Factories move pallets between production lines and racks all day, and drivers for this work are hard to find. They need a driverless pallet stacker: a truck that finds its own way, picks a pallet off the floor, carries it, and sets it into a rack. When something goes wrong, a person on foot must be able to take over and drive it by hand.

The truck works indoors on smooth concrete, among people, at 5 to 40 °C. It passes existing doors and aisles. Racks may have a pallet standing on the floor beneath the one being stored. The pallets are fixed: 1,080 mm square, with two openings 390 mm wide and 100 mm high, either side of a 100 mm middle skid. The openings have no boards across the floor.

| Need | Target or limit |
|---|---|
| Volume | 300 a year |
| Payload | 1,600 kg, up to 50 mm off centre |
| Rack beams served | up to 2,500 mm above the floor |
| Travel speed, laden | at least 1.5 m/s |
| Lifting speed, laden | at least 0.12 m/s |
| Height when travelling | at most 2,400 mm |
| Width without load | at most 1,100 mm |
| Length over everything | at most 2,900 mm |
| Mass, ready to work | at most 1,600 kg |
| Floor slope | up to 1%, also at full lift |
| Duty | 8 h without charging; 15 pallets an hour, 100 m of travel each, half of it unladen, one full lift each |
| Site chargers | 24 V |
| Safety | ISO 3691-4 driverless, ISO 3691-1 when led by hand |
| Factory cost | at most €40,000; tooling at most €250,000 in all |

**Design reasoning**

Positions run from the steering axis toward the fork tips; heights are from the floor.

**1. Legs that hide under the forks**

A truck without legs must balance 1,600 kg about 0.7 m ahead of its front wheels. With its body centred 0.9 m behind them, that takes 1,240 kg of body. The mast and carriage, about 500 kg near the axle, hardly help, so it exceeds 1,600 kg. Legs outside the pallet need 1,080 + 2 × 130 = 1,340 mm of width, against 1,100.

So the legs nest inside the forks and enter the pallet openings, including those of a pallet standing below. The price is a track of only 380 mm.

Each leg is a 100 mm bar between two 15 mm cheeks, 130 × 56 mm in S355. With the empty truck centred at about 400 mm and the load at 1,555, each load roller carries (1,370 × 400 + 1,600 × 1,555) / 1,386 / 2 = 1,095 kg; a load 50 mm off centre adds about a fifth to one of them. At the rear bulkhead, 926 mm away, the leg sees 9.9 kN·m on 67,900 mm³, or 146 MPa with the load centred and about 175 with it 50 mm off. A leg 10 mm shallower would see 217 and 260 MPa and bend 1.8 times as far. I therefore accept 20 mm of ground clearance.

**2. Forks that are low outside and deep at the root**

The fork top is 86 mm high when lowered. The forks are set 0.25° tips up against sag, which puts the tips at about 93 mm, under the 100 mm opening.

At full 56 mm depth only, the root would see 245 MPa. The two 20 mm side bars of each fork therefore rise toward the carriage, and stops hold the pallet beyond that rise, 330 mm from the fork face. The weakest place is beside the stop, where slots for the sensor tube cut the top plate free: 4.4 kN·m on 24,800 mm³ of bar gives about 180 MPa with the load centred, and 225 in one fork with it 50 mm off. The stops put the load centre 875 mm from the fork face, so mast and carriage are sized for that.

**3. A mast that passes the door**

To clear a 2,500 mm beam, the fork top must reach about 2,600. On a single fixed mast the upper carriage roller would then stand at 2,940 mm, above the door limit. A third stage would add mass and sag for height nobody needs. Two stages with chains double a 1,422 mm ram stroke to 2,844 mm.

- **Uprights:** rolled 120 × 50 mm channel with 16 mm walls. The payload's 15.8 kN·m, shared by two, gives 90 MPa in the plain channel. Welded ribs add stiffness.
- **Rollers:** carriage rollers stand 355 mm apart, so the payload puts 15.8 / 0.355 / 2 = 22 kN on each, against 100 kN static. Bronze pads take side thrust.
- **Chains:** two BL534 leaf chains over sheaves with an 81 mm tread, just over five pitches.

**4. Two slim rams, with the middle left free**

The rams lift twice the payload and carriage, plus the inner mast: (2 × 1,740 + 176) × 9.81 = 35.9 kN. Two 40 mm plungers need 143 bar. Two of 35 mm would need 186, above the pack's 180. One central ram would stand where a scanner must look out between the legs.

At 180 bar the 45 mm bore with 5 mm wall sees 18 × (55² + 45²) / (55² − 45²) = 91 MPa of hoop stress. Buckling load over 1,685 mm of free plunger is 92 kN, against 18. The pump's 11 l/min gives 73 mm/s at the rams and 146 at the forks. That is 2.6 kW in the oil from a 3.2 kW motor, which leaves little for losses.

**5. One wheel drives and steers**

The traction motor stands still on the steering axis; the gearbox and wheel below it turn, so the motor leads never twist.

| Axis | Needs | Has |
|---|---|---|
| Traction, laden, 1% slope and 2% rolling drag | 2,970 × 9.81 × 0.03 = 874 N | 195 N·m / 0.115 m = 1,696 N at low speed; 2,300 W × 0.93 / 1.7 m/s = 1,258 N at full speed |
| Steering at standstill, 8 kN on the tyre | 0.6 × 8,000 × 0.0225 = 108 N·m | 1.1 × 45 × 84/18 × 0.87 ≈ 200 N·m |

A four-point slewing ring carries the gearbox. Its register and the three spigot bores are machined into the 20 mm drive carrier in one set-up, because gear mesh and shaft alignment depend on them.

Sprung castors stand on both sides. Each presses with 2 × 25 N/mm × 22 mm = 1.1 kN, which leaves about 5.4 kN on the laden drive wheel. They rise only 1.5 mm before stop screws make them props against leaning.

**6. A battery that also holds the truck down**

The load centre lies 169 mm beyond the load rollers, so weight at the drive end is useful. A lithium pack 200 kg lighter would take 160 kg off that end and cost more. I choose 24 V, 345 Ah lead-acid, 290 kg. It rolls out sideways on two roller tracks.

**7. Seeing people, and being led by one**

Two safety scanners sit in corner pods, scanning 100 mm above the floor. A third looks along the legs once the forks are 200 mm up. Below that the carriage blinds it, so its field is muted only at 0.3 m/s for a pallet's length, while fork-tip sensors look ahead. The navigation laser's window starts at 2,097 mm; the mast head stays below it until the forks are 300 mm up.

A trip locks the power stages, opens the main contactor and opens the brake lead, so drive is cut even if one of the three fails.

For hand driving, a short tiller steers electrically. Its arm swings 64° and brakes the truck in the first and last 8°. A belly button reverses it.

**8. Leads and hoses**

The tiller lead passes through its hollow shaft. The carriage lead runs in an energy chain of 45 mm bend radius. One hose crosses under the battery to a tee on the mast foot, then branches to both ram feet, which do not move.

**Making 300 a year**

- Chassis, carriage and mast ties: laser-cut, flame-cut or sawn S235 and S355, for the carriage cheeks S690QL, welded and powder-coated. None of these is cast, so there are no patterns to pay for.
- Hood, deck and battery lid: vacuum-formed 4 mm ABS, trimmed on a router. An injection tool for the hood alone would take much of the tooling money. Forming asks for draft and rounded edges.
- Tiller shells, knobs and hood pockets: injection-moulded, since they are small and need bosses and fine edges.
- Mast guard: turret-punched 1.5 mm steel; 816 slots suit a cluster tool.
- Ring gear: hobbed C45, induction-hardened. Pinion: 16MnCr5, case-hardened.
- Plungers: ground, hard-chromed rod. Barrels: cold-drawn tube.
- Bought: motors, gearbox, brake, slewing ring, power pack, castors, rollers, battery, scanners and controllers.

**Assembly and service**

1. Weld and coat the frames; fit battery tracks, load rollers and castors.
2. Build the drive unit on its carrier and lower it in; add power pack and power panel.
3. Set the rams into the outer mast from the fork side. Put the carriage into the inner mast, lower both in, and join the chains.
4. Bolt the mast to the rear bulkhead with eight M12 screws.
5. Fit dash, deck and tiller, then pods, guard, posts and laser housing.
6. Fit the hood and side panels, roll in the battery and bolt its gate. Connect it, then fit the battery lid.

Wheel bolts are reached through the skirt at full steering lock, with the bay cover off. Load rollers are wear parts. The castor stops are reset as the drive tyre wears.

**Check against the brief**

| Target | Verdict |
|---|---|
| 300 a year | the processes chosen suit it; welding and assembly hours per truck still to be worked out |
| 1,600 kg | sized for it statically; weld fatigue in forks (225 MPa) and legs (175), and the load rollers' rating at about 1,300 kg each, to be worked out before release; proof load, and fatigue of the carriage cheeks (see below), to be tested |
| Pallet openings | met as drawn, with only 7 mm over the fork tips and 44 mm to the middle skid; entry to be tested on the site's floor |
| Beams at 2,500 mm | height met: pallet underside about 2,800, sag included; storing above a floor pallet not met yet, as a scanner stops the truck (see below) |
| 1.5 m/s | 1.7 by calculation; to be tested |
| 0.12 m/s lift | 0.146 by pump flow; to be tested |
| Height 2,400 mm | met: 2,156 with the forks up to 400 mm |
| Width 1,100 mm | met: 1,000 |
| Length 2,900 mm | met: 2,556; whether it can turn in the existing aisles is open until the buyer gives their width |
| 1,600 kg mass | estimate 1,370; to be weighed |
| 1% slope at full lift | to be tested |
| 8 h | to be tested: about 6.0 kWh needed (lifting 2.5, travel 2.2, electronics 1.3), 24 V × 345 Ah × 0.8 = 6.6 usable. At 5 °C the battery can lose more than this spare tenth, so a larger one has to be worked out |
| 5 to 40 °C | not shown: lifting with cold oil, and the heat of motors and electronics at 40 °C, to be tested |
| 24 V chargers | voltage met by the 24 V battery; ask the buyer whether their charging curve and plug suit 345 Ah of lead-acid |
| ISO 3691-4 and 3691-1 | not met yet: sideways stability falls short (see below); all else to be tested |
| Cost and tooling | not costed; parts and tools must be priced before release; formed covers, plate weldments and lead-acid serve them |

Weak spots; I accept only the sag and the battery exchange. Tipping, whose changes the model below still lacks, the carriage cheeks and the ram clearance hold up its release, and the last holds up that of the truck:

- **Tipping:** at full lift with the load 50 mm off centre, I estimate tipping at 4.5% across; stackers are usually tilted to 6%. Legs and forks must move outward, where the openings leave 160 mm beside each fork; how far has to be worked out, and the mast must widen with them. The tilt test comes first.
- **Carriage cheeks:** their inside corners reach an estimated 255 MPa in tension and 335 in compression. A proof load of 1.33 times takes them to 446, past S355's yield. Thicker cheeks have no room, with the rams 5 mm off on one side and the inner uprights 3 mm on the other, so these are S690QL, which yields at 690. Stronger steel gains little in fatigue, so their life at 120 lifts a day has to be calculated, and the corners' radii enlarged or the necks deepened if it is too short; then they need a fatigue test.
- **Sag:** about 1.3° nose down at full load and lift.
- **Ram clearance:** the carriage cheeks pass the ram collars with 5 mm, of which play and flexing may use 4. Weld tolerances have only the last 1 mm; they must be added up, and collars, glands and ram stays made slimmer if that isn't enough. The mast foot, which the lowered cheeks pass with only 3 mm, must be cut narrower.
- **Battery exchange:** the leads must come off the poles and the gate must be unbolted.
- **Floor pallet under a rack:** with the forks raised, the scanner on the mast foot sees the load on this pallet and stops the truck. At creep speed its field must shrink in steps as the legs enter, always reaching nearly to this load: one short enough for the end, under 450 mm, would miss anyone in front of the leg tips, 925 mm from the scanner. This still has to be set up and assessed.

design.py (build123d, millimetres) builds the pieces and their assembly, and ends with product, the parts list, where each made piece names the folder of its shop programs. Its other words: bodies: what moves as one, the first standing still; joins: how the copies of a body hold; joints: a tree, each at 0 in the pose drawn; stops: copies that meet at the end of a range; couples: gears, screws, belts and cables; rolls: how it runs on the floor; springs: their two ends; cables: drawn only; order: each copy with the way it comes from, and how far; show: about six seconds of the product at work; along: threaded on before the wire is fixed; carries: the load of its use; yearly: how many are made in a year; spec: the ratings, loads, sizes and flows of such a product; drives: what moves each axis; tools: tool points with their payload; unit: two parts of one bought reducer or screw; harnesses: wires and cables with their ends, holds and runs, cut to length. Part 1 of 7:

FILE: design.py
"""Driverless high-lift pallet stacker, 1,600 kg, with a two-stage mast.

x runs across the truck, y toward the fork tips, z up; the origin is on the floor under the steering axis.
Plates and covers are dimensioned from that datum, as on the truck's drawings; turned and repeated pieces from their own.
"""
import functools
import math

from build123d import *


YEARLY = 300
EDGE_BREAK = 0.3  # chamfer on the open cut edges of large plates, which are drawn square

# Chassis
SIDE_T = 8
SIDE_X = (389, 389 + SIDE_T)
SILL_Z = 40
FRONT_WALL_Y, REAR_WALL_Y = (148, 158), (448, 460)
FRONT_WALL_TOP, REAR_WALL_TOP = 900, 880
SKIRT_T, SKIRT_TOP, BAY_TOP, BAY_HALF = 10, 295, 278, 200
SKIRT_X, SKIRT_Y, SKIRT_END_Y, SKIRT_CORNER = 400, -254, -128, (303, -196)
PANEL_Y, PANEL_TOP, PANEL_T = (69, 515), (936, 888), 3
WINDOW_Y, WINDOW_Z = (175, 392), (164, 812)  # the battery shows here, and slides out to the right
WINDOW_R, WINDOW_RISE, SILL_DIP, SILL_RAMP = 24, 8, 14, (45, 75)  # the chassis' window has large corners, which lie behind the side panel
BATTERY, BATTERY_Y, BATTERY_Z = (786, 210, 610), sum(WINDOW_Y) / 2, WINDOW_Z[0] + 3  # twelve 3 PzS cells in a row
JAMB_T, JAMB_Y, JAMB_Z = 12, (395, 445), (70, 830)
BATTERY_STOP_T, BATTERY_STOP_H, LOCK_X, LOCK_Z = 6, 32, (257, SIDE_X[0] - JAMB_T), (781, 796)
WELD_GAP, WINDOW_ROOM = 0.5, 0.5  # each side of the battery stop; round the battery's way, in the side panels
GATE_T, GATE_Y, GATE_LIP_Z, GATE_SET, GATE_SWITCH_X = 8, (346, 388), 748, 2, 280  # the gate's slots give 2 each way
TRAY_Z, RUNWAY_Y, RUNWAY_ROLLER_D, RUNWAY_PITCH, RUNWAY_COUNT = (135, 145), 75, 20, 120, 7  # the battery's two roller tracks
LOOM_X, LOOM_Z, HOSE_X, HOSE_Y, HOSE_Z = 362, 862, 362, 85, 114  # ways through bulkhead and shelf
MAST_LEAD_AT, MAST_HOSE_WAY, HOSE_D, HOSE_CLAMP_Y = (-180, 260), 40, 14, 290

# Legs and wheels
TRACK, WHEELBASE, LEG_TIP = 380, 1386, 1490
LEG_W, LEG_CHEEK_T, LEG_Z = 100, 15, (20, 76)
TOE_Y, TOE_Z, TOE_R, SCRAPER_Y, SCRAPER_T = 1425, (26, 66), 60, (1310, 1320, 1348), 10
ROLLER_D, ROLLER_W, AXLE_D = 85, 95, 25
WHEEL_D, WHEEL_W = 230, 90
CASTOR_X, CASTOR_Y, CASTOR_D, CASTOR_TRAIL = 275, -10, 140, 35
CASTOR_ARM, CASTOR_SPRING_X, CASTOR_SPRING_Z = 85, 46, (90, 152)
CASTOR_TRAVEL, CASTOR_BUMP = 10, 1.5  # the wheel drops 10, and rises 1.5 until its stop screws bear
SHELF_Z, WEB_X, CARRIER_Z = (180, 195), (175, 195), (330, 350)

# Drive and steering
MODULE, RING_TEETH, PINION_TEETH, BACKLASH = 3, 84, 18, 0.15
RING_Z, RING_BORE, PINION_W, PINION_ANGLE = (275, 295), 110, 24, -360 / RING_TEETH * 9
SLEW_D, REGISTER, FEELER_SEAT, FEELER_W = 234, 3, 62, 12
IDLER_X, INPUT_R, IDLER_R, BEVEL_R, CROWN_R = 78, 22, 56, 8.5, 76
MOTOR_TOP, BRAKE_TOP = 620, 668
DRIVE_END, BRAKE_END = 19.98, 24.98  # the rotor's keyed ends, g6: they slide into the H7 bores of gearbox and brake, with fitting paste
PUMP_X, PUMP_Y = 290, 45
TANK, TANK_WALL, STRAINER_Z = ((-82, 56), (-215, 95), (200, 405)), 4, (208, 230)

# Mast; heights on the inner mast and the carriage are given with the forks down
STROKE, RAISED = 1422, 330
RAIL, RAIL_WALL = (120, 50), 16
OUTER_X, OUTER_Y, OUTER_Z = 388, 540, (35, 1870)
INNER_X, INNER_Y, INNER_Z = 335, 550, (35, 1910)
TIE_HALF, TIE_Y = 384, (460, 480)
OUTER_RIB_X, OUTER_RIB_TOP, HORN = (358, OUTER_X), 1850, (40, 65)
INNER_RIB_X, INNER_RIB_T, INNER_RIB_Z = (290, 330), 20, (130, 1900)
FOOT_Z, LOW_TIE_Z, MID_TIE_Z, TOP_TIE_Z, GUARD_RAIL_Z = (76, 96), (96, 196), (560, 680), (1720, 1790), (942, 1445, 1670)
TIE_BLOCK_X, TIE_BLOCK, CAP_T, CAP_H = (215, 352), (30, 60), 4, 50
HEAD_T, HEAD_HALF, HEAD_Y = 25, 402, (432, 612)
WIRE_AT, WIRE_ANCHOR = (132, 497), 50
MAST_ROLLER_Z, CARRIAGE_ROLLER_Z = (70, 425), (70, 425)  # 23 kN on each at rated load, 810 MPa on its track
STUB_SPIGOT, STUB_D, STUB_SEAT, PAD_D, PAD_Z = 40, 45, (4, 27), 25, (21.7, 36.7)
STUB_GROOVE, RAM_GROOVE = 10, (46.5, 5)  # weld grooves: depth behind a stub; root diameter and height at a ram's foot
FOOT_TIE_Z, OVERRUN = (80, 116), (8, 18)  # the carriage's way is so much longer than the rams' stroke, below and above
FOOT_TIE_Y = (INNER_Y + RAIL[0] / 2, INNER_Y + RAIL[0] / 2 + 12)
STAY_Z, STAY_T, STAY_R = 1433, 5, 27.8
RAM_X, RAM_Y, PLUNGER_D, BARREL_D, BARREL_WALL = 229, 520, 40, 55, 5  # the carriage's cheeks pass collars and stays 5 clear
BARREL_Z, PISTON_Z, PORT_Z, COLLAR_H, BLEED_Z = (144, 1585), (149, 169), 126, 36, 8
RAM_PILOT, LEAD_IN, TEE_Y = 6, (0.5, 2), 508
CHAIN_X, SHEAVE_Y, SHEAVE_Z, CHAIN_R, CHAIN_D = 180, 545, 1890, 48, 15  # leaf chain BL534; the sheave's tread is over five pitches, ISO 4347
SHEAVE_D, SHEAVE_GAP, LUG_T = 100, 32, 12
ANCHOR_SET = (20, 42)  # the anchors' heads over their lugs, on mast and carriage: 32 of chain can be taken up
LOAD_SCANNER_Y, MAST_SWITCH_AT = 565, (-310, 385)
FORK_SWITCH_Z, FORK_SWITCH_Y = 238, (440, 505.5)

# Carriage and forks
FORK_FACE, FORK_STOP, FORK_LENGTH, FORK_SPREAD, FORK_W, FORK_Z, FORK_BAR_T = 680, (950, 1010), 1150, 560, 186, (30, 86), 20
FORK_TOP_T, STOP_H, FORK_ROOT = 6, 36, ((745, 150), (950, 113))
FORK_SET = 0.25  # degrees by which the empty forks rise toward their tips, against the sag under load
NOSE_LENGTH, NOSE_HALF, NOSE_T = 110, 40, 20
CONDUIT_D, CONDUIT_Y, CONDUIT_KNEE, CONDUIT_BEND = 8, (890, 1990), (940, 91), (25, 24)  # its two bends: degrees, radius
CARRIAGE_HALF, CARRIAGE_TOP, CARRIAGE_T = 390, 350, 10
CHEEK_X, CHEEK_Y, BEAM_Z, HEEL_Y, HEEL_Z, SHANK_TOP = (267, 282), (508, 610), (182, 207), 630, (130, 170), 310
NECK_R, ARCH_R = 40, 22  # a cheek's inside corners: under its upper roller, and in its arch over the foot tie
PALLET, PALLET_Y, LOAD_H = 1080, 1555, 630

# Covers. Hood rows: height, front face, its half width, where the corner facet ends and where the flank meets the chassis (y), and the flank's draft
SKIN, WALL, DRAFT = 4, 3, 1  # formed covers; mouldings
CORNER_R, ROOT_R = WALL / 2, 0.8  # inside corners of the mouldings: between walls, and at bosses, ribs and bezels
HOOD_ROWS = [(270, -246, 297, -187, -148, 2), (480, -234, 300, -175, -139, 2), (640, -208, 306, -152, -116, 2.5),
             (780, -176, 318, -126, -81, 4), (920, -138, 336, -96, -28, 4), (1010, -112, 348, -76, 15, 4)]
HOOD_Z, HOOD_EDGE, EAR_X = (298, 914), ((-148, 349), (-112, 660), (-19, 940)), 328
HOOD_HEEL = (-185, HOOD_Z[0])
RECESS_Y, RECESS_LEAN = -214, 5
POCKET = [(208, 930), (222, 785), (294, 785), (EAR_X, 930)]
POCKET_BACK, POCKET_X = -94, 262
DASH_Z, DECK_TOP, DECK_WELL_Z, SEAM_Y = (907, 917), 980, 966, 86
LEDGE_X, LEDGE_Y, LEDGE_T = (354, SIDE_X[0]), (-24, 80), 20  # the dash's seats on the chassis sides
LID_Y, LID_SLOPE, LID_PIVOT, LID_HINGE_X, LID_SWING = (89, 388), 6.3, (396, 938), 235, 65
SILL_TOP = 920
PLUG_AT, KEY_AT, GRIP_AT = (240, 55), (235, 120), (225, 130, -16)
PLUG_Z, PLUG_NOSE = (862, 925), (80, 22, 20)  # the connector's fixed half, and what enters it
DASH_WAYS = [(228, -16), (-195, 4)]  # leads of key and display

# Tiller; the arm's sizes run along it (y, toward the hinge) and square to it (z)
TILLER_Y, PIVOT, ARM_RISE, ARM_SWING, ARM_OFFSET = -62, (37, 1184), 36, 64, 62  # at full lock the lowered head leaves a finger's room over the deck
COLUMN_Z, COLUMN_D, COLUMN_HALF, COLUMN_R, YOKE_X = 968, 150, 58, 42, (44, 50)
ARM_TUBE, CRANK_R, CRANK_ANGLE, STRUT_FOOT, SWIVEL_STOP_R = (50, 30), 24, 135, (-48, 1035), 56
SWIVEL_STOP = (14, 45)
ARM_SWITCH_ANGLE, BRAKE_ZONE, CAM_R = 244, 8, (27, 34)  # the truck brakes in the first and the last 8 degrees of the arm's swing, ISO 3691-1
TRAVEL_SWING, BELLY_STROKE = 30, 2
TILLER_BEARING_Z, TILLER_BEARING_W, ARM_ENTRY = (838, 893), 14, (-4, 11, ARM_OFFSET - ARM_TUBE[1] / 2)
SHAFT_SEAT, SHAFT_BLEND, SHAFT_FOOT, SHAFT_FLAT = 35.01, 1, 802, (14, 12)  # 35 k6; the flat's distance from the axis, and its length
CLIP_Z = TILLER_BEARING_Z[0] - 0.2  # top of the circlip's groove: bearings and spacer have 0.3 of room under the shaft's shoulder
FLANGE_D, FLANGE_T, ARM_STOP_R, ARM_STOP_T = 88, 12, (14, 27), 12

# Automation kit
POD_AT, POD_R, POD_Z, POD_TOP, POD_ROOT, POD_WAIST = (436, -332), 64, (122, 212), 218, (245, -258), (428, -165)
POD_WEB_X, SHIELD_T, SHIELD_Z, SHIELD_HALF = (-70, -62), 6, (56, 121), 45
POST_RIDGE, POST_FACE, POST_SPLAY, POST_Z, POST_T, STOP_Z = (322, 406), 84, 38, (925, 1690), 2.5, 1150
GUARD_HALF, GUARD_T, GUARD_SLOT, GUARD_PITCH, GUARD_COUNT = 295, 1.5, (27, 7), (33, 13), (16, 53)
HOUSING_HALF, HOUSING_Z, HOUSING_T, SHELF_TOP = 180, (1695, 2002), 3, 1805
HOUSING_NOSE, HOUSING_CHIN, HOUSING_FOOT_Y, HOUSING_CREASE_Y = (100, 85), (103, 1955), 285, (170, 310)
LASER_Y, LASER_Z, AERIAL_AT = 152, 2035, (100, 245)
SCREEN_AT, SCREEN_TILT = (-201, 414, 1346), 13
VENT_SLOT, VENT_X, VENT_Y = (70, 5), 95, (368, 379, 421, 432, 443)
SPOT_AT, SPOT_TILT, SPOT_T, SPOT_HALF = (135, 362, 1650), 72, 4, 31  # from the plumb line: the spot falls 4.3 m ahead of the pods
PANEL_HOLE = 22.3  # IEC 60947-5-1; the small grommets take it too
SIDE_ENTRY, FLOOR_ENTRY, ROOF_ENTRY = (-HOUSING_HALF, 425, 1726), (-138, 362, HOUSING_Z[0]), (-80, 250, HOUSING_Z[1])
BACK_ENTRY_X, BACK_ENTRY_Z, FORK_LEAD_AT, FORK_LEAD_WAY = 132, 1760, (140, 230), 36
SPOT_ENTRY = (150, 405, HOUSING_Z[0])
LOOP_Y, LOOP_Z, LOOP_R, LOOP_LENGTH = 505, (1700, 280), 45, 1630  # the energy chain: its plane, its ends on mast and carriage, its bend

# Power panel: middle of each unit (x, z)
PANEL_FACE = 142
INVERTER_AT, STEERING_AT, SAFETY_AT, BOARD_AT = (-220, 475), (135, 480), (-268, 770), (-105, 775)
FUSE_AT, MAIN_AT, LIFT_AT, MINUS_AT = (140, 800), (40, 800), (55, 705), (120, 610)
BOARD, BOARD_HOLES = (170, 110), [(x, y) for x in (-79, 0, 79) for y in (-49, 49)] + [(-40, 0), (40, 0)]

# ---------------------------------------------------------------- worked-out places

X, Y, Z = Vector(1, 0, 0), Vector(0, 1, 0), Vector(0, 0, 1)
SIDES = (1, -1)
CUT, KEEP = Mode.SUBTRACT, Mode.INTERSECT


def polar(r, degrees, about=(0, 0)):
    return about[0] + r * math.cos(math.radians(degrees)), about[1] + r * math.sin(math.radians(degrees))


def circle_of(count, d, z, start=0, about=(0, 0)):
    return [(*polar(d / 2, start + 360 * k / count, about), z) for k in range(count)]


def mid(span):
    return (span[0] + span[1]) / 2


def on(place, *point):
    return (place * Pos(*point)).position


def way_of(place, *way):
    return on(place, *way) - place.position


def aimed(at, way):
    return Plane(Vector(at), z_dir=way).location


def tangent_angle(point, side):
    """Heading of the straight from a point that touches the pod's nose."""
    dx, dy = POD_AT[0] - point[0], POD_AT[1] - point[1]
    return math.degrees(math.atan2(dy, dx) + side * math.asin(POD_R / math.hypot(dx, dy)))


def on_panel(at):
    return Pos(at[0], PANEL_FACE, at[1]) * Rot(90, 0, 0)


MAST_UP, FORKS_UP = Pos(0, 0, RAISED), Pos(0, 0, 2 * RAISED)
PINION_AT = polar(MODULE * (RING_TEETH + PINION_TEETH) / 2, PINION_ANGLE)
FEELER_AT = (-PINION_AT[0], PINION_AT[1])
SPIGOT_SEATS = {100: (0, 0), 64: PINION_AT, FEELER_SEAT: FEELER_AT}  # of drive motor, steering gearmotor and steering encoder
JIG_HOLES = [(s * 150, y) for s in SIDES for y in (-20, 100)]  # hold the carrier on the mill
PINION = Pos(*PINION_AT, mid(RING_Z) - PINION_W / 2) * Rot(0, 0, PINION_ANGLE + 180 / PINION_TEETH)
FEELER = Pos(*FEELER_AT, mid(RING_Z) - FEELER_W / 2) * Rot(0, 0, 180 - PINION_ANGLE + 180 / PINION_TEETH)
DASH_T = DASH_Z[1] - DASH_Z[0]
ARM = Pos(0, *PIVOT) * Rot(-ARM_RISE, 0, 0)
CRANK = polar(CRANK_R, CRANK_ANGLE, PIVOT)
ARM_SWITCH = Pos(0, *PIVOT) * Rot(ARM_SWITCH_ANGLE, 0, 0)
ARM_STOP_SWEEP = (360 - ARM_SWING) / 2
ARM_STOPS = [Pos(s * x, *PIVOT) * Rot(CRANK_ANGLE + k * (ARM_SWING + ARM_STOP_SWEEP) / 2, 0, 0)
             for k, x in ((1, YOKE_X[0] - ARM_STOP_T / 2), (-1, ARM_TUBE[0] / 2 + 6 + ARM_STOP_T / 2)) for s in SIDES]  # two on the yoke, two on the arm
STRUT_LENGTH = math.dist(CRANK, STRUT_FOOT)
STRUT = Pos(0, *STRUT_FOOT) * Rot(-math.degrees(math.atan2(CRANK[0] - STRUT_FOOT[0], CRANK[1] - STRUT_FOOT[1])), 0, 0)
STOP_ANGLE = 90 + 2 * math.degrees(math.asin(SWIVEL_STOP[0] / 2 / SWIVEL_STOP_R))
STOP_POSTS = [Pos(*polar(SWIVEL_STOP_R, 90 + s * STOP_ANGLE, (0, TILLER_Y)), DASH_Z[0]) for s in SIDES]
POD_FLANKS = tangent_angle(POD_ROOT, -1), tangent_angle(POD_WAIST, 1)
POD_APEX = polar(POD_R / math.sin(math.radians(POD_FLANKS[0] - POD_FLANKS[1]) / 2), mid(POD_FLANKS), POD_AT)
PODS = [Pos(s * POD_AT[0], POD_AT[1], 0) * Rot(0, 0, -90 + s * (90 + mid(POD_FLANKS))) for s in SIDES]
RECESS = Pos(0, RECESS_Y, 300) * Rot(90 - RECESS_LEAN, 0, 0)
DECK_SLOPE = Pos(0, -143, 928) * Rot(17, 0, 0)
DISPLAY = Pos(-195, -12, 982) * Rot(20, 0, 0)
LID = Pos(0, LID_Y[0], DECK_TOP) * Rot(-LID_SLOPE, 0, 0)
SCREEN = Pos(*SCREEN_AT) * Rot(90 - SCREEN_TILT, 0, 0)
SPOT = Pos(*SPOT_AT) * Rot(-SPOT_TILT, 0, 0)
HATCH = Pos(0, HOUSING_FOOT_Y, HOUSING_Z[0]) * Rot(math.degrees(math.atan2(HOUSING_CHIN[1] - HOUSING_Z[0], HOUSING_CHIN[0] - HOUSING_FOOT_Y)), 0, 0)
POSTS = [Pos(s * POST_RIDGE[0], POST_RIDGE[1], 0) * Rot(0, 0, s * POST_SPLAY) * Pos(s * POST_FACE / 2, 0, 0) * Rot(90, 0, 0) for s in SIDES]
RAMS = [Pos(s * RAM_X, RAM_Y, 0) * Rot(0, 0, 90 + 90 * s) for s in SIDES]
STUBS = ([MAST_UP * aimed((s * INNER_X, OUTER_Y, z), X * s) for s in SIDES for z in MAST_ROLLER_Z]
         + [FORKS_UP * aimed((s * CHEEK_X[1], INNER_Y, z), X * s) for s in SIDES for z in CARRIAGE_ROLLER_Z])
SHEAVES = [MAST_UP * aimed((s * CHAIN_X, SHEAVE_Y, SHEAVE_Z), X) for s in SIDES]
ANCHORS = ([Pos(s * CHAIN_X, SHEAVE_Y - CHAIN_R, TOP_TIE_Z[1]) for s in SIDES]
           + [FORKS_UP * Pos(s * CHAIN_X, SHEAVE_Y + CHAIN_R, BEAM_Z[1]) for s in SIDES])
LEGS = [Pos(s * TRACK / 2, 0, 0) for s in SIDES]
TIE_BLOCKS, UPRIGHT_CAPS, STAYS, KEEPERS = [[Pos(0, 0, z) * Rot(0, 90 - 90 * s, 0) for s in SIDES]
                                            for z in (TOP_TIE_Z[1] - TIE_BLOCK[1] / 2, OUTER_Z[1] - CAP_H / 2, STAY_Z + STAY_T / 2, STAY_Z + 1.5 * STAY_T)]
LOAD_AXLES = [aimed((s * TRACK / 2, WHEELBASE, ROLLER_D / 2), X) for s in SIDES]
ROLLER_BEARINGS = [axle * Pos(0, 0, s * (ROLLER_W / 2 - depth) - 7.5) for axle in LOAD_AXLES for depth in (22.5, 7.5) for s in SIDES]
CASTORS = [Pos(s * CASTOR_X, CASTOR_Y, 0) for s in SIDES]
CASTOR_PIVOT = (CASTOR_TRAIL - CASTOR_ARM, CASTOR_D / 2)
CASTOR_SWING, CASTOR_RISE = [round(math.degrees(math.asin(way / CASTOR_ARM)), 1) for way in (CASTOR_TRAVEL, CASTOR_BUMP)]
RUNWAYS = [Pos(0, BATTERY_Y + s * RUNWAY_Y, 0) for s in SIDES]
RUNWAY_AXLES = [aimed((RUNWAY_PITCH * (k - (RUNWAY_COUNT - 1) / 2), 0, BATTERY_Z - RUNWAY_ROLLER_D / 2), Y) for k in range(RUNWAY_COUNT)]
FORK_X, FORK_TIP = (FORK_SPREAD - FORK_W) / 2, FORK_STOP[1] + FORK_LENGTH
NOSE_Y, FORK_UNDER = FORK_TIP - NOSE_LENGTH, FORK_Z[1] - FORK_TOP_T
FORK_RISE = Pos(0, FORK_FACE, FORK_Z[1]) * Rot(FORK_SET, 0, 0) * Pos(0, -FORK_FACE, -FORK_Z[1])
FORKS = [FORKS_UP * Pos(s * FORK_X, 0, 0) * FORK_RISE for s in SIDES]
LOAD = FORKS_UP * FORK_RISE * Pos(0, PALLET_Y, FORK_Z[1])
FORK_SWITCH = aimed((-mid(CHEEK_X), 0, FORK_SWITCH_Z), Y)
LOOP_ENDS = [Pos(-BACK_ENTRY_X, LOOP_Y, LOOP_Z[0]), FORKS_UP * Pos(2 * LOOP_R - BACK_ENTRY_X, LOOP_Y, LOOP_Z[1]) * Rot(0, 0, 180)]
SOUNDERS = [aimed((s * SIDE_X[0], 24, 754), X * -s) for s in SIDES]

# ---------------------------------------------------------------- features

PLANES = {"x": (Plane.YZ, 1), "y": (Plane.XZ, -1), "z": (Plane.XY, 1)}


def outline(corners, plane=Plane.XY, grow=0):
    """A sketch through corners (u, v) or (u, v, radius)."""
    with BuildSketch(plane) as sketch:
        with BuildLine():
            Polyline(*[c[:2] for c in corners], close=True)
        make_face()
        for c in corners:
            if len(c) > 2:
                fillet(sketch.vertices().sort_by_distance((c[0], c[1], 0))[0], c[2])
        if grow:
            offset(amount=grow, kind=Kind.INTERSECTION)
    return sketch.sketch


def both_sides(half):
    return half + [(-c[0], *c[1:]) for c in reversed(half)]


def oblong(us, vs, r=0):
    return [(us[i], vs[k], r)[:3 if r else 2] for i, k in ((0, 0), (1, 0), (1, 1), (0, 1))]


def prism(axis, span, corners, mode=Mode.ADD, grow=0, at=Location()):
    """An outline in the two other axes, extruded over a span of this one."""
    plane, sign = PLANES[axis]
    extrude(at * outline(corners, plane.offset(sign * span[0]), grow), span[1] - span[0], dir=way_of(at, *(plane.z_dir * sign)), mode=mode)


def block(xs, ys, zs, r=0, mode=Mode.ADD, at=Location()):
    solid = Solid.make_box(*(abs(b - a) for a, b in (xs, ys, zs)), Plane((min(xs), min(ys), min(zs))))
    add(at * (solid.fillet(r, solid.edges()) if r else solid), mode=mode)


def rod(at, way, d, length, mode=Mode.ADD):
    add(Solid.make_cylinder(d / 2, length, Plane(Vector(at), z_dir=way)), mode=mode)


def bore(at, way, d, length):
    rod(at, way, d, length, CUT)


def tapped(at, way, d, depth):
    """A thread that takes a screw to this depth, with the tap's lead and the core hole beyond."""
    bore(at, way, d, depth + 2 * PITCH[d])
    bore(at, way, round(d - PITCH[d] + 0.01, 1), depth + 4 * PITCH[d])


def turned(*profile, mode=Mode.ADD, at=Location()):
    """A profile of (diameter, z) or (diameter, z, radius), revolved about z."""
    revolve(at * outline([(c[0] / 2, *c[1:]) for c in profile], Plane.XZ), Axis(at.position, way_of(at, 0, 0, 1)), mode=mode)


def ring(inside, outside, zs, edge=0, at=Location()):
    rim = [(outside - 2 * edge, zs[0]), (outside, zs[0] + edge), (outside, zs[1] - edge), (outside - 2 * edge, zs[1])] if edge else [(outside, z) for z in zs]
    turned((inside, zs[0]), *rim, (inside, zs[1]), at=at)


def hexagon(flats, zs, mode=Mode.ADD):
    prism("z", zs, [polar(flats / math.sqrt(3), 60 * k) for k in range(6)], mode)


def arc_slot(axis, span, about, r, start, sweep, width):
    plane, sign = PLANES[axis]
    with BuildSketch(plane.offset(sign * span[0])) as slot:
        SlotArc(Edge.make_three_point_arc(*[polar(r, start + sweep * f, about) for f in (0, 0.5, 1)]), width)
    extrude(slot.sketch, span[1] - span[0], dir=plane.z_dir * sign, mode=CUT)


def folded(t, radius, metal, *panels):
    """Bent sheet. Panels are the corners of one face as if the bends were sharp; the metal lies toward `metal` from the first.
    Each further panel starts with the edge by which it hangs on an earlier one. `radius` is the inside one, or a list."""
    sharp = [Face(Wire.make_polygon(p)) for p in panels]
    faces, first = list(sharp), sharp[0].normal_at()
    normals, bends = [first * math.copysign(1, first.dot(Vector(metal)))], []
    for k, panel in enumerate(panels[1:], 1):
        a, b = Vector(panel[0]), Vector(panel[1])
        middle, along = (a + b) / 2, (b - a).normalized()
        j = next(i for i in range(k) if sharp[i].distance_to(middle) < 1e-4)
        back, on_ = [next(w for w in (f.normal_at().cross(along) * s for s in SIDES) if f.is_inside(middle + w * 0.1)) for f in (sharp[j], sharp[k])]
        angle, hinge = (-back).get_angle(on_), on_.cross(back)
        r = radius[k - 1] if isinstance(radius, list) else radius
        r = r + t if on_.dot(normals[j]) > 0 else -r
        setback, reach = abs(r) * math.tan(math.radians(angle / 2)), []
        for i, inward in ((j, back), (k, on_)):
            ends = a - along * 15, b + along * 15
            faces[i] = (faces[i] - Face(Wire.make_polygon([ends[0] - inward, ends[1] - inward, ends[1] + inward * setback, ends[0] + inward * setback]))).faces().sort_by(SortBy.AREA)[-1]
            reach.append(sorted((Vector(v) - a).dot(along) for v in faces[i].edges().sort_by_distance(middle + inward * setback)[0].vertices()))
        p, q = (a + back * setback + along * s for s in (max(reach[0][0], reach[1][0]), min(reach[0][1], reach[1][1])))
        bends.append(Solid.revolve(Face(Wire.make_polygon([p, q, q + normals[j] * t, p + normals[j] * t])), angle, Axis(p + normals[j] * r, hinge)))
        normals.append(normals[j].rotate(Axis((0, 0, 0), hinge), angle))
    add([Solid.extrude(f, n * t) for f, n in zip(faces, normals)] + bends)


def bent(axis, span, t, radius, metal, path):
    """A bent strip of even width."""
    point = lambda c, w: {"x": (w, *c), "y": (c[0], w, c[1]), "z": (*c, w)}[axis]
    folded(t, radius, metal, *[[point(a, span[0]), point(a, span[1]), point(b, span[1]), point(b, span[0])] for a, b in zip(path, path[1:])])


def pad(at, size, depth, corner, edge, draft, inset):
    """A drafted boss of a formed cover, its top face at `at`; upside down, and with the inset reversed, it sinks a well."""
    slope = math.tan(math.radians(draft))
    with BuildPart() as boss:
        for z in (-depth, -inset):
            grow = -z * slope - inset * math.hypot(1, slope)
            with BuildSketch(Plane(at).offset(z)):
                if corner:
                    RectangleRounded(size[0] + 2 * grow, size[1] + 2 * grow, corner + grow)
                else:
                    Circle(size / 2 + grow)
        loft(ruled=True)
        fillet(boss.faces().sort_by(Axis(at.position, way_of(at, 0, 0, 1)))[-1].edges(), edge - inset)
    return boss.part


def gear(teeth, width):
    """Involute spur teeth, 20 degrees, with a tooth on +x."""
    pitch_r = MODULE * teeth / 2
    base, root, tip = pitch_r * math.cos(math.radians(20)), pitch_r - 1.25 * MODULE, pitch_r + MODULE
    involute = lambda r: math.tan(math.acos(base / r)) - math.acos(base / r)
    half = lambda r: math.degrees((math.pi * MODULE / 2 - BACKLASH) / (2 * pitch_r) + involute(pitch_r) - involute(max(r, base)))
    radii = [max(root, base) + (tip - max(root, base)) * f for f in (0, 0.15, 0.4, 0.7, 1)]
    with BuildSketch() as wheel:
        with BuildLine():
            for a in (360 * k / teeth for k in range(teeth)):
                for s in SIDES:
                    Spline(*[polar(r, a + s * half(r)) for r in radii])
                    if root < base:
                        Line(polar(root, a + s * half(root)), polar(base, a + s * half(base)))
                ThreePointArc(polar(tip, a - half(tip)), polar(tip, a), polar(tip, a + half(tip)))
                ThreePointArc(polar(root, a + half(root)), polar(root, a + 180 / teeth), polar(root, a + 360 / teeth - half(root)))
        make_face()
    extrude(wheel.sketch, width, dir=Z)


def creases(shape, inside=True):
    """The sharp inside corners of a solid, or else its sharp outside edges."""
    first_face, found = {}, ShapeList()
    for face in shape.faces():
        for edge in face.edges():
            if first_face.setdefault(edge, face) is not face:
                a, b = face.normal_at(edge @ 0.5), first_face[edge].normal_at(edge @ 0.5)
                if a.get_angle(b) > 10 and (a.cross(b).dot(edge % 0.5) < 0) == inside:
                    found.append(edge)
    return found


def other_hand(shape):
    with BuildPart() as part:
        add(shape)
        mirror(about=Plane.YZ, mode=Mode.REPLACE)
    return part.part


# ---------------------------------------------------------------- parts list

PIECES = {}
S235, S355, C45 = "mild steel S235", "structural steel S355", "steel C45"
GREY, BLACK, MAST_GREY, ZINC = "#b0b0aa paint", "#202226 paint", "#8a8a82 paint", "zinc steel"
DARK_PLASTIC, GREY_PLASTIC, BLACK_PLASTIC, RED_PLASTIC = "#3a3a40 plastic", "#8c8e8c plastic", "#18181b plastic", "#d0141e plastic"


def made(name, material, finish, **more):
    PIECES[name] = {"folder": name.lower().replace(" ", "_"), "material": material, "finish": finish, **more}
    return functools.cache


def bought(name, sold_as, grams=None, finish=None, **more):
    PIECES[name] = {"bought": sold_as, **({"grams": grams, "finish": finish} if grams else {}), **more}
    return functools.cache


def copies(name, last, first=1):
    return [f"{name}-{k}" for k in range(first, last + 1)]


def thread(male, d, start, end, pitch=None):
    return {"male": male, "d": d, "pitch": pitch or PITCH[d], "from": list(start), "to": list(end)}


# ---------------------------------------------------------------- screws
# All screws in drive unit, wheels, rams, mast, carriage and tiller, and under the sensors, go in with medium threadlocker.

PITCH = {3: 0.5, 4: 0.7, 5: 0.8, 6: 1, 8: 1.25, 10: 1.5, 12: 1.75, 16: 2}
CLEARANCE = {3: 3.4, 4: 4.5, 4.2: 4.5, 5: 5.5, 6: 6.6, 8: 9, 10: 11, 12: 13.5}
HEADS = {"ISO4762": {3: (5.5, 3, 2.5), 4: (7, 4, 3), 5: (8.5, 5, 4), 6: (10, 6, 5), 8: (13, 8, 6), 10: (16, 10, 8), 12: (18, 12, 10)},
         "ISO7380": {4: (7.6, 2.2, 2.5), 5: (9.5, 2.75, 3), 6: (10.5, 3.3, 4), 8: (14, 4.4, 5)},
         "ISO10642": {10: (22.4, 6.2, 6)}, "ISO4026": {4: (4, 0, 2), 6: (6, 0, 3), 12: (12, 0, 6)}, "TAPPING": {4.2: (8, 3.4, 2.5)}}  # across, high, key
CAP, BUTTON, SUNK, GRUB, TAPPING = HEADS
CLINCH_HOLE = 5.4
WASHERS = {4: (4.3, 9, 0.8), 5: (5.3, 10, 1), 6: (6.4, 12, 1.6), 8: (8.4, 16, 1.6), 10: (10.5, 20, 2), 12: (13, 24, 2.5)}  # ISO 7089: bore, outside, thickness


@functools.cache
def make_screw(standard, d, length):
    across, high, key = HEADS[standard][d]
    head = {CAP: [(d, 0), (across, 0), (across, 0.9 * high), (across - 0.2 * high, high), (0, high)],
            BUTTON: [(d, 0), (across, 0), (across, 0.15 * high), (0.85 * across, 0.55 * high), (0.5 * across, high), (0, high)],
            SUNK: [(d, -high), (across, 0), (0, 0)], GRUB: [(d, 0), (0, 0)]}[BUTTON if standard == TAPPING else standard]
    with BuildPart() as part:
        turned((0, -length), (d - 1, -length), (d, 0.5 - length), *head)
        hexagon(key, (head[-1][1] - 0.6 * key, head[-1][1]), CUT)
    return part.part


@functools.cache
def make_washer(d):
    inside, outside, thick = WASHERS[d]
    with BuildPart() as part:
        ring(inside, outside, (0, thick))
    return part.part


class Screws:
    """The like screws of one joint: where they bear, and the way the heads face. On plastics they have washers."""

    def __init__(self, name, standard, d, length, points, way=Z, places=(Location(),), washer=None):
        self.size, self.points, self.way, self.places = (standard, d, length), [Vector(p) for p in points], way, places
        self.d, self.length, self.names = d, length, copies(name, len(points) * len(places))
        self.name, self.washer, self.lift = name, washer, Pos(0, 0, WASHERS[d][2] if washer else 0)
        PIECES[name] = {"bought": f"{standard} {'M' * (standard != TAPPING)}{d}x{length}"}
        if washer:
            PIECES[washer] = {"bought": f"ISO7089 M{d}"}

    def clear(self, at=Location(), d=None):
        for p in self.points:
            bore(on(at, *p), way_of(at, *-self.way), d or CLEARANCE[self.d], self.length)

    def tap(self, at=Location()):
        for p in self.points:
            tapped(on(at, *p), way_of(at, *-self.way), self.d, self.length)

    def threads(self, grip, depth=None):
        return [thread(False, self.d, p - self.way * grip, p - self.way * (grip + depth if depth else self.length + 2 * PITCH[self.d])) for p in self.points]

    def fitted(self):
        return [place * aimed(p, self.way) * self.lift * make_screw(*self.size) for place in self.places for p in self.points]

    def washers(self):
        return [place * aimed(p, self.way) * make_washer(self.d) for place in self.places for p in self.points]

    def nuts(self, grip):
        return [place * aimed(p - self.way * grip, -self.way) for place in self.places for p in self.points]

    def of(self, k):
        return self.names[k * len(self.points):(k + 1) * len(self.points)]

    def step(self, k=0, then=()):
        way = way_of(self.places[k], *self.way)
        return {"put": self.of(k), **({"path": [list(way * (self.length + 2)), *then]} if then else {"from": list(way), "travel": self.length + 2})}

    def steps(self, then=()):
        screws = [self.step(k, then) for k in range(len(self.places))]
        return [{**step, "put": [copy.replace(self.name, self.washer) for copy in step["put"]]} for step in screws if self.washer] + screws


class Port:
    """A socket or lead of a bought unit: its kind, its place on the case, and the way out."""

    SHROUDS = {"M8": 8, "M12": 12, "SMA": 6.4, "Deutsch": (17, 19), "XT60": (18, 11), "MR60": (22, 11), "RJ45": (17, 16)}

    def __init__(self, by, at, way, row=None):
        self.by, self.at, self.way = by, Vector(at), Vector(way).normalized()
        self.row = row or Plane(self.at, z_dir=self.way).x_dir
        kind, *pins = by.split()
        self.size = (3 * int(pins[0][2:]) + 4, 10) if kind == "Micro-Fit" else self.SHROUDS.get(kind)
        self.mouth = self.at + self.way * (0 if not self.size else 4 if isinstance(self.size, tuple) else 6)

    def draw(self):
        if isinstance(self.size, tuple):
            seat, (wide, high) = Plane(self.at, self.row, self.way).location, self.size
            block((-wide / 2, wide / 2), (-high / 2, high / 2), (-3, 4), at=seat)
            block((1 - wide / 2, wide / 2 - 1), (1 - high / 2, high / 2 - 1), (1, 4), mode=CUT, at=seat)
        elif self.size:
            rod(self.at - self.way * 2, self.way, self.size, 8)

    def end(self, copy, place=Location(), **more):
        return {"on": copy, "by": self.by, "at": list(on(place, *self.mouth)), "out": list(way_of(place, *self.way)), "row": list(way_of(place, *self.row)), **more}


def sockets(ports):
    for port in ports.values():
        port.draw()


def across(x):
    """Screws into both side walls share their y and z; these places turn them to face outward."""
    return lambda *points: [aimed((s * x, *p), X * s) for s in SIDES for p in points]


ORIGIN = [(0, 0, 0)]
PANEL_HOLES, POD_TAIL_HOLE, POD_TAIL_X = [(192, 100), (480, 65), (497, 725), (100, 880), (85, 172)], (40, 168), SIDE_X[1] + 4
PANEL_SCREWS = Screws("Panel screw", BUTTON, 6, 10, ORIGIN, places=across(SIDE_X[1] + PANEL_T)(*PANEL_HOLES))
POD_TAIL_SCREWS = Screws("Pod tail screw", BUTTON, 8, 12, ORIGIN, places=across(POD_TAIL_X)(POD_TAIL_HOLE))
SOUNDER_SCREWS = Screws("Sounder screw", BUTTON, 8, 16, [(0, 0, -SIDE_T)], -Z, SOUNDERS)
POD_SCREWS = Screws("Pod screw", BUTTON, 8, 16, [(s * 220, POD_ROOT[1], z) for s in SIDES for z in (145, 190)], -Y)
BAY_SCREWS = Screws("Bay screw", BUTTON, 6, 12, [(s * 184, SKIRT_Y - 3, z) for s in SIDES for z in (100, 255)], -Y)
BAY_TOP_SCREWS = Screws("Bay top screw", BUTTON, 6, 10, [(x, -232, BAY_TOP + 9) for x in (-184, -70, 70, 184)])
HOOD_SCREWS = Screws("Hood screw", BUTTON, 6, 12, [(s * 171, 38, 0) for s in SIDES], places=[RECESS], washer="Hood washer")
POCKET_SCREWS = Screws("Pocket screw", BUTTON, 6, 12, [(s * POCKET_X, POCKET_BACK - WALL, 870) for s in SIDES], -Y, washer="Pocket washer")
DECK_SCREWS = Screws("Deck screw", BUTTON, 6, 12, [(s * 178, -106, DASH_Z[1] + SKIN) for s in SIDES], washer="Deck washer")
DECK_REAR_SCREWS = Screws("Deck rear screw", BUTTON, 6, 12, [(s * 326, 58, DECK_WELL_Z) for s in SIDES], washer="Deck rear washer")
DECK_POST_SCREWS = Screws("Deck post screw", CAP, 6, 20, [(p.X, p.Y, DASH_Z[0]) for p in DECK_REAR_SCREWS.points], -Z)
DASH_SCREWS = Screws("Dash screw", CAP, 8, 20, [(x, FRONT_WALL_Y[0] - DASH_T, 872) for x in (-320, -120, 120)], -Y)
LEDGES = [Pos(s * mid(LEDGE_X), 0, 0) for s in SIDES]
LEDGE_SCREWS = Screws("Ledge screw", BUTTON, 8, 25, [(0, y, DASH_Z[1]) for y in (LEDGE_Y[0] + 20, LEDGE_Y[1] - 20)], places=LEDGES)
GATE_SCREWS = Screws("Gate bolt", CAP, 10, 25, [(x, mid(GATE_Y), LOCK_Z[1] + GATE_T) for x in (310, 350)], washer="Gate washer")
GATE_SWITCH_SCREWS = Screws("Gate switch screw", CAP, 4, 20, [(GATE_SWITCH_X + s * 12, GATE_Y[1] + 20, LOCK_Z[1] + 12) for s in SIDES])
DISPLAY_SCREWS = Screws("Display screw", BUTTON, 4, 10, [(s * 45, 0, -SKIN) for s in SIDES], -Z, [DISPLAY], washer="Display washer")
PLUG_SCREWS = Screws("Plug screw", CAP, 5, 12, [(PLUG_AT[0] + s * 30, PLUG_AT[1] - 30, DASH_Z[1] + 5) for s in SIDES])
HINGES = [Pos(s * LID_HINGE_X, 0, 0) for s in SIDES]
SILL_SCREWS = Screws("Sill screw", BUTTON, 6, 12, [(x, REAR_WALL_Y[0] - 5, 862) for x in (-250, 0, 250)], -Y)
HINGE_SCREWS = Screws("Hinge screw", BUTTON, 5, 8, [(s * 14, 425, SILL_TOP + 3) for s in SIDES], places=HINGES)
LID_SCREWS = Screws("Lid screw", BUTTON, 5, 10, [on(LID, s * 14, 278, 0) for s in SIDES], way_of(LID, 0, 0, 1), HINGES, washer="Lid washer")
AXLE_SCREWS = Screws("Axle set screw", GRUB, 6, 16, [(s * (LEG_W + LEG_CHEEK_T) / 2, WHEELBASE, ROLLER_D / 2 + AXLE_D / 2 + 16) for s in SIDES], places=LEGS)
CASTOR_SCREWS = Screws("Castor bolt", CAP, 10, 25, [(x, y, SHELF_Z[0] - 10) for x in (-70, 70) for y in (-52.5, 52.5)], -Z, CASTORS)  # 140 x 105, EN 12532
RUNWAY_SCREWS = Screws("Roller track screw", BUTTON, 6, 12, [(RUNWAY_PITCH * k, 0, TRAY_Z[1] + 3) for k in (-2.5, -0.5, 0.5, 2.5)], places=RUNWAYS)
HOSE_SCREWS = Screws("Hose clamp screw", CAP, 6, 40, [(0, HOSE_CLAMP_Y + s * HOSE_D, LEG_Z[1] + 2 * HOSE_D) for s in SIDES], places=LEGS[:1], washer="Hose clamp washer")
CARRIER_SCREWS = Screws("Carrier bolt", CAP, 12, 40, [(0, y, CARRIER_Z[1]) for y in (-50, 30, 110)], places=[Pos(s * mid(WEB_X), 0, 0) for s in SIDES])
SLEW_SCREWS = Screws("Slewing ring bolt", CAP, 10, 40, circle_of(6, 210, CARRIER_Z[1], PINION_ANGLE + 30))
RING_SCREWS = Screws("Ring gear bolt", CAP, 10, 50, circle_of(6, 140, 314, 30))
MOTOR_SCREWS = Screws("Motor bolt", CAP, 8, 25, circle_of(4, 172, CARRIER_Z[1] + 10, 50))
STEER_SCREWS = Screws("Gearmotor screw", CAP, 6, 20, circle_of(4, 84, CARRIER_Z[1] + 8, PINION_ANGLE + 45, PINION_AT))
FEELER_SCREWS = Screws("Steering encoder screw", CAP, 5, 16, circle_of(3, 76, CARRIER_Z[1] + 6, 180 - PINION_ANGLE, FEELER_AT))
PINION_SCREW = Screws("Pinion screw", CAP, 6, 16, [(0, 0, -3)], -Z, [PINION])
WHEEL_SCREWS = Screws("Wheel bolt", CAP, 12, 30, [(-4, *polar(40, 90 + 72 * k, (0, WHEEL_D / 2))) for k in range(5)], -X)
BRAKE_SCREWS = Screws("Brake screw", CAP, 6, 60, circle_of(3, 112, BRAKE_TOP, 30))
ENCODER_SCREWS = Screws("Encoder screw", CAP, 4, 10, circle_of(2, 70, BRAKE_TOP + 3, 90))
POLE_WHEEL_SCREW = Screws("Pole wheel screw", GRUB, 4, 6, [(11, 0, BRAKE_TOP + 7)], X)
PUMP_SCREWS = Screws("Power pack bolt", CAP, 10, 20, [(PUMP_X + s * 80, FRONT_WALL_Y[0] - 10, z) for s in SIDES for z in (430, 490)], -Y)
PLATE_SCREWS = Screws("Power panel screw", CAP, 8, 16, [(x, PANEL_FACE, z) for x, z in ((-320, 600), (-320, 690), (-105, 400), (165, 395), (170, 690))], -Y)
INVERTER_SCREWS = Screws("Inverter screw", CAP, 5, 10, [(x, y, 5) for x in (-85, 85) for y in (-83, 83)], places=[on_panel(INVERTER_AT)])
STEERING_SCREWS = Screws("Steering stage screw", CAP, 5, 10, [(0, y, 5) for y in (-63, 63)], places=[on_panel(STEERING_AT)])
SAFETY_SCREWS = Screws("Safety controller screw", CAP, 5, 10, [(0, y, 5) for y in (-53, 53)], places=[on_panel(SAFETY_AT)])
FUSE_SCREWS = Screws("Fuse screw", CAP, 5, 10, [(0, y, 5) for y in (-26, 26)], places=[on_panel(FUSE_AT), on_panel(MINUS_AT)])
RELAY_SCREWS = Screws("Contactor screw", CAP, 5, 10, [(0, y, 5) for y in (-32, 32)], places=[on_panel(MAIN_AT)])
LIFT_SCREWS = Screws("Lift controller screw", CAP, 5, 10, [(0, y, 5) for y in (-47, 47)], places=[on_panel(LIFT_AT)])
BOARD_SCREWS = Screws("Board screw", CAP, 3, 6, [(*p, 11.6) for p in BOARD_HOLES], places=[on_panel(BOARD_AT)])
MAST_SCREWS = Screws("Mast bolt", CAP, 12, 35, [(s * x, TIE_Y[1], z) for s in SIDES for x, z in ((70, 170), (185, 170), (272, 590), (272, 650))], Y, washer="Mast washer")
FOOT_TIE_SCREWS = Screws("Foot tie bolt", CAP, 10, 25, [(s * 302, FOOT_TIE_Y[1], z) for s in SIDES for z in (FOOT_TIE_Z[0] + 9, FOOT_TIE_Z[1] - 9)], Y, [MAST_UP])
UPRIGHT_SCREWS = Screws("Upright cap screw", BUTTON, 6, 12, [(OUTER_X + CAP_T, OUTER_Y + s * 35, 0) for s in SIDES], X, UPRIGHT_CAPS)
PAD_SCREWS = Screws("Thrust pad screw", GRUB, 12, 30, [(0, 0, PAD_Z[0] - 30)], -Z, STUBS)
RAM_SCREWS = Screws("Ram foot screw", SUNK, 10, 30, [(0, 0, FOOT_Z[0])], -Z, RAMS)
KEEPER_SCREWS = Screws("Ram keeper screw", CAP, 6, 12, [(s * (RAM_X - 42), RAM_Y + y, STAY_Z + 2 * STAY_T) for s in SIDES for y in (-14, 24)])
PISTON_SCREWS = Screws("Piston screw", CAP, 12, 25, [(0, 0, PISTON_Z[1] - 7)], -Z, [MAST_UP * r for r in RAMS])
PLUNGER_SCREWS = Screws("Plunger screw", CAP, 12, 45, [(0, 0, INNER_Z[1] + HEAD_T)], places=[MAST_UP * r for r in RAMS])
SHEAVE_LUGS = [MAST_UP * Pos(s * CHAIN_X + k * (SHEAVE_GAP + LUG_T) / 2, 0, 0) for s in SIDES for k in SIDES]
SHEAVE_SCREWS = Screws("Sheave set screw", GRUB, 6, 16, [(0, SHEAVE_Y + 12.5 + 16, SHEAVE_Z)], Y, SHEAVE_LUGS)
TEE_SCREWS = Screws("Tee screw", CAP, 6, 16, [(s * 36, TEE_Y, FOOT_Z[1] + 6) for s in SIDES])
LOAD_SCANNER_SCREWS = Screws("Load scanner screw", CAP, 5, 16, [(s * 47, LOAD_SCANNER_Y + y, FOOT_Z[1] + 6) for s in SIDES for y in (-24, 24)])
MAST_SWITCH_SCREWS = Screws("Mast switch screw", CAP, 5, 16, [(MAST_SWITCH_AT[0], REAR_WALL_Y[1] + 5, MAST_SWITCH_AT[1] + s * 28) for s in SIDES], Y)
WIRE_SCREWS = Screws("Height encoder screw", CAP, 5, 12, [(92, TIE_Y[1] + 4, mid(TOP_TIE_Z) + s * 20) for s in SIDES], Y)
SADDLE_HOLES = [(FORK_STOP[0] + y, 55) for y in (11, 37)]
SADDLE_SCREWS = Screws("Pallet stop screw", BUTTON, 6, 12, ORIGIN, places=[f * p for f in FORKS for p in across(FORK_W / 2 + 3)(*SADDLE_HOLES)])
SENSOR_SCREWS = Screws("Pallet sensor screw", CAP, 4, 35, [(s * 11, FORK_STOP[0] + 40, FORK_Z[1] + 29) for s in SIDES], places=FORKS)
TIP_SCREWS = Screws("Fork tip sensor screw", CAP, 4, 20, [(s * 11, FORK_TIP - 45, FORK_UNDER - 14) for s in SIDES], -Z, FORKS)
BOX_Y, BOX_Z = LOOP_Y + 10, 430
LEAD_SCREWS = Screws("Lead bracket screw", CAP, 8, 16, [(s * 18, 595, BEAM_Z[1] + 4) for s in SIDES], places=[FORKS_UP])
BOX_SCREWS = Screws("Carriage box screw", CAP, 4, 25, [(s * 15, BOX_Y - 20, BOX_Z + s * 30) for s in SIDES], -Y, [FORKS_UP])
LOOP_SCREWS = Screws("Chain end screw", CAP, 4, 25, [(x, 10, 0) for x in (-15, -25)], Y, LOOP_ENDS)
GUARD_Y = TIE_Y[0] - GUARD_T
POST_SCREWS = Screws("Post screw", BUTTON, 6, 16, [(s * 282, GUARD_Y - POST_T, z) for s in SIDES for z in GUARD_RAIL_Z], -Y)

GUARD_SCREWS = Screws("Mast guard screw", BUTTON, 6, 16, [(s * 201, GUARD_Y, GUARD_RAIL_Z[2]) for s in SIDES], -Y)
STRIP_SCREWS = Screws("Signal strip screw", BUTTON, 4, 10, [(0, z, 4) for z in (1382, 1658)], places=POSTS)
KEYPAD_SCREWS = Screws("Keypad screw", BUTTON, 4, 12, [(0, z, 6) for z in (1183, 1307)], places=POSTS[:1])
FACE_SCREWS = Screws("Post face screw", BUTTON, 4, 6, [(0, z, 0) for z in (1110, 1355)], places=POSTS[:1])
BRACKET_SCREWS = Screws("Screen bracket screw", BUTTON, 6, 16, [(SCREEN_AT[0] + s * 33, GUARD_Y - 3, GUARD_RAIL_Z[1]) for s in SIDES], -Y)
SCREEN_SCREWS = Screws("Screen screw", BUTTON, 4, 10, [(x, y, -3) for x in (-37.5, 37.5) for y in (-55, 20)], -Z, [SCREEN])  # VESA 75
HOUSING_SCREWS = Screws("Housing bolt", CAP, 10, 20, [(x, TIE_Y[0] - HOUSING_T, 1768) for x in (-162, -50, 50, 162)], -Y, washer="Housing washer")
BARS = [Pos(0, 215, HOUSING_Z[1]), Pos(0, 400, SHELF_TOP)]
ROOF_SCREWS = Screws("Roof screw", BUTTON, 5, 12, [(s * 150, 0, HOUSING_T) for s in SIDES], places=BARS)
HATCH_SCREWS = Screws("Hatch screw", BUTTON, 4, 8, [(s * x, y, 2) for s in SIDES for x, y in ((122, 40), (76, 288))], places=[HATCH])
COMPUTER_SCREWS = Screws("Computer screw", BUTTON, 5, 12, [(s * 90, y, HOUSING_Z[0]) for s in SIDES for y in (365, 428)], -Z)
SPOT_SCREWS = Screws("Spot lamp screw", CAP, 5, 12, [(s * 20, 0, SPOT_T) for s in SIDES], places=[SPOT])
SPOT_BRACKET_SCREWS = Screws("Spot bracket screw", BUTTON, 5, 8, [(SPOT_AT[0] + s * 20, 324, HOUSING_Z[0] + HOUSING_T) for s in SIDES])
LEVEL_SCREWS = Screws("Laser plate screw", CAP, 5, 12, [(s * 64, LASER_Y + y, LASER_Z) for s in SIDES for y in (-42, 42)])
LASER_SCREWS = Screws("Laser screw", CAP, 5, 12, [(s * 35, LASER_Y + y, LASER_Z - 5) for s in SIDES for y in (-35, 35)], -Z)
SCANNER_SCREWS = Screws("Scanner screw", BUTTON, 5, 16, [(x, s * 42, POD_TOP + 2) for x in (-32, 14) for s in SIDES], places=PODS)
SHIELD_SCREWS = Screws("Scanner guard screw", BUTTON, 8, 16, [(POD_WEB_X[0] - SHIELD_T, s * 30, z) for s in SIDES for z in (88, 109)], -X, PODS)


# ---------------------------------------------------------------- chassis weldment


@made("Chassis side", S355, GREY)
def make_chassis_side():
    edge, half = [(y + 3, z) for y, z in HOOD_EDGE], SIDE_T / 2
    jamb, (sill, head) = WINDOW_Y[1] - BATTERY_Y, WINDOW_Z
    window = [(jamb - SILL_RAMP[1], sill), (jamb - SILL_RAMP[0], sill - SILL_DIP, WINDOW_R), (jamb, sill - SILL_DIP, WINDOW_R), (jamb, head + WINDOW_RISE, WINDOW_R)]
    with BuildPart() as part:
        with BuildSketch(Plane.YZ):
            with BuildLine():
                ThreePointArc(*edge)
                Polyline(edge[2], (58, edge[2][1]), (62, PANEL_TOP[0] - 10), (PANEL_Y[1] - 5, PANEL_TOP[1] - 10), (PANEL_Y[1] - 5, SILL_Z),
                         (SKIRT_END_Y, SILL_Z), (SKIRT_END_Y, edge[0][1]), edge[0])
            make_face()
        extrude(amount=half, both=True)
        prism("x", (-half, half), both_sides(window), CUT, at=Pos(0, BATTERY_Y, 0))
        for hole in PANEL_HOLES:
            bore((-half, *hole), X, PANEL_SCREWS.d, SIDE_T)
        bore((-half, *POD_TAIL_HOLE), X, POD_TAIL_SCREWS.d, SIDE_T)
        bore((-half, SOUNDERS[0].position.Y, SOUNDERS[0].position.Z), X, CLEARANCE[8], SIDE_T)
    return part.part


@made("Front bulkhead", S355, GREY)
def make_front_bulkhead():
    with BuildPart() as part:
        prism("y", FRONT_WALL_Y, oblong((-SIDE_X[0], SIDE_X[0]), (LEG_Z[1], FRONT_WALL_TOP)))
        for x, z in ((LOOM_X, LOOM_Z), (-LOOM_X, LOOM_Z), (HOSE_X, HOSE_Z)):
            bore((x, FRONT_WALL_Y[0], z), Y, 36, 10)
        for screws in (PUMP_SCREWS, PLATE_SCREWS, DASH_SCREWS):
            screws.tap()
    return part.part


@made("Rear bulkhead", S355, GREY)
def make_rear_bulkhead():
    with BuildPart() as part:
        prism("y", REAR_WALL_Y, oblong((-SIDE_X[0], SIDE_X[0]), (LEG_Z[1], REAR_WALL_TOP)))
        bore((0, REAR_WALL_Y[0], PORT_Z), Y, MAST_HOSE_WAY, 12)
        bore((MAST_LEAD_AT[0], REAR_WALL_Y[0], MAST_LEAD_AT[1]), Y, 36, 12)
        bore(on(FORK_SWITCH, 0, 0, REAR_WALL_Y[0]), Y, 12.5, 12)
        MAST_SCREWS.tap()
        MAST_SWITCH_SCREWS.tap()
        for p in SILL_SCREWS.points:
            bore(p, Y, SILL_SCREWS.d, 20)
    return part.part


@made("Battery tray", S235, GREY)
def make_battery_tray():
    with BuildPart() as part:
        block((-SIDE_X[0], SIDE_X[0]), (FRONT_WALL_Y[1], REAR_WALL_Y[0]), TRAY_Z)
        for leg in LEGS:  # hand holes, which also drain it
            prism("z", TRAY_Z, oblong((-45, 45), (BATTERY_Y - 52, BATTERY_Y + 52), 20), CUT, at=leg)
        for s in SIDES:
            block((s * (SIDE_X[0] - JAMB_T - 1), s * SIDE_X[1]), (JAMB_Y[0] - 1, REAR_WALL_Y[0]), TRAY_Z, mode=CUT)
        prism("z", TRAY_Z, oblong((-35, 35), (WINDOW_Y[1] - 12, REAR_WALL_Y[1]), 10), CUT)  # the hose rises here
        for runway in RUNWAYS:
            RUNWAY_SCREWS.tap(runway)
    return part.part


@made("Window jamb", S355, GREY)
def make_window_jamb():  # doubles the side behind the window, where the mast's moment passes to the legs
    with BuildPart() as part:
        block((-JAMB_T / 2, JAMB_T / 2), JAMB_Y, JAMB_Z)
    return part.part


@made("Battery guide", S235, GREY)
def make_battery_guide():
    with BuildPart() as part:
        block((-SIDE_X[0] + 20, SIDE_X[0] - 20), (-5, 5), (0, 50))
    return part.part


RUNWAY = "battery roller track 40x22, 774 long, seven steel rollers on needle bearings, 100 kg each"


@bought("Roller track", RUNWAY, 1450, ZINC)
def make_roller_track():
    length, foot = (2 - SIDE_X[0], SIDE_X[0] - 2), TRAY_Z[1]
    with BuildPart() as part:
        block(length, (-20, 20), (foot, BATTERY_Z - 3))
        block(length, (-16, 16), (foot + 3, BATTERY_Z), mode=CUT)
        for axle in RUNWAY_AXLES:
            bore(on(axle, 0, 0, -16), Y, RUNWAY_ROLLER_D + 1, 32)
            rod(on(axle, 0, 0, -17), Y, 8, 34)
        RUNWAY_SCREWS.clear()
    return part.part


@bought("Track roller", RUNWAY, 62, "steel")
def make_track_roller():
    return plain_ring(8.05, RUNWAY_ROLLER_D, (-15.9, 15.9), 1)


@made("Battery stop", S355, GREY)
def make_battery_stop():  # welded to sill and jambs of the left window; the battery rolls in against it
    with BuildPart() as part:
        prism("x", (-BATTERY[0] / 2 - BATTERY_STOP_T, -BATTERY[0] / 2), oblong((WINDOW_Y[0] + WELD_GAP, WINDOW_Y[1] - WELD_GAP), WINDOW_Z, 10))
        split(bisect_by=Plane.XY.offset(WINDOW_Z[0] + BATTERY_STOP_H), keep=Keep.BOTTOM)
    return part.part


@made("Battery lock lug", S355, GREY)
def make_battery_lock_lug():
    with BuildPart() as part:
        block(LOCK_X, (GATE_Y[0], REAR_WALL_Y[0]), LOCK_Z)
        GATE_SCREWS.tap()
        GATE_SWITCH_SCREWS.tap()
    return part.part


@made("Battery gate", S355, BLACK)
def make_battery_gate():  # its lip is pushed against the tray's end wall, and holds the battery to its stop
    end_wall = BATTERY[0] / 2
    with BuildPart() as part:
        bent("y", GATE_Y, GATE_T, 1.5 * GATE_T, Z, [(LOCK_X[0], LOCK_Z[1]), (end_wall, LOCK_Z[1]), (end_wall, GATE_LIP_Z)])
        with BuildSketch(Plane.XY.offset(LOCK_Z[1])):
            with Locations(*[(p.X, p.Y) for p in GATE_SCREWS.points]):
                SlotCenterToCenter(2 * GATE_SET, CLEARANCE[GATE_SCREWS.d])
        extrude(amount=GATE_T, mode=CUT)
    return part.part


GATE_PORT = Port("M8 4", (GATE_SWITCH_X + 20, GATE_Y[1] + 15, LOCK_Z[1] + 7), X)
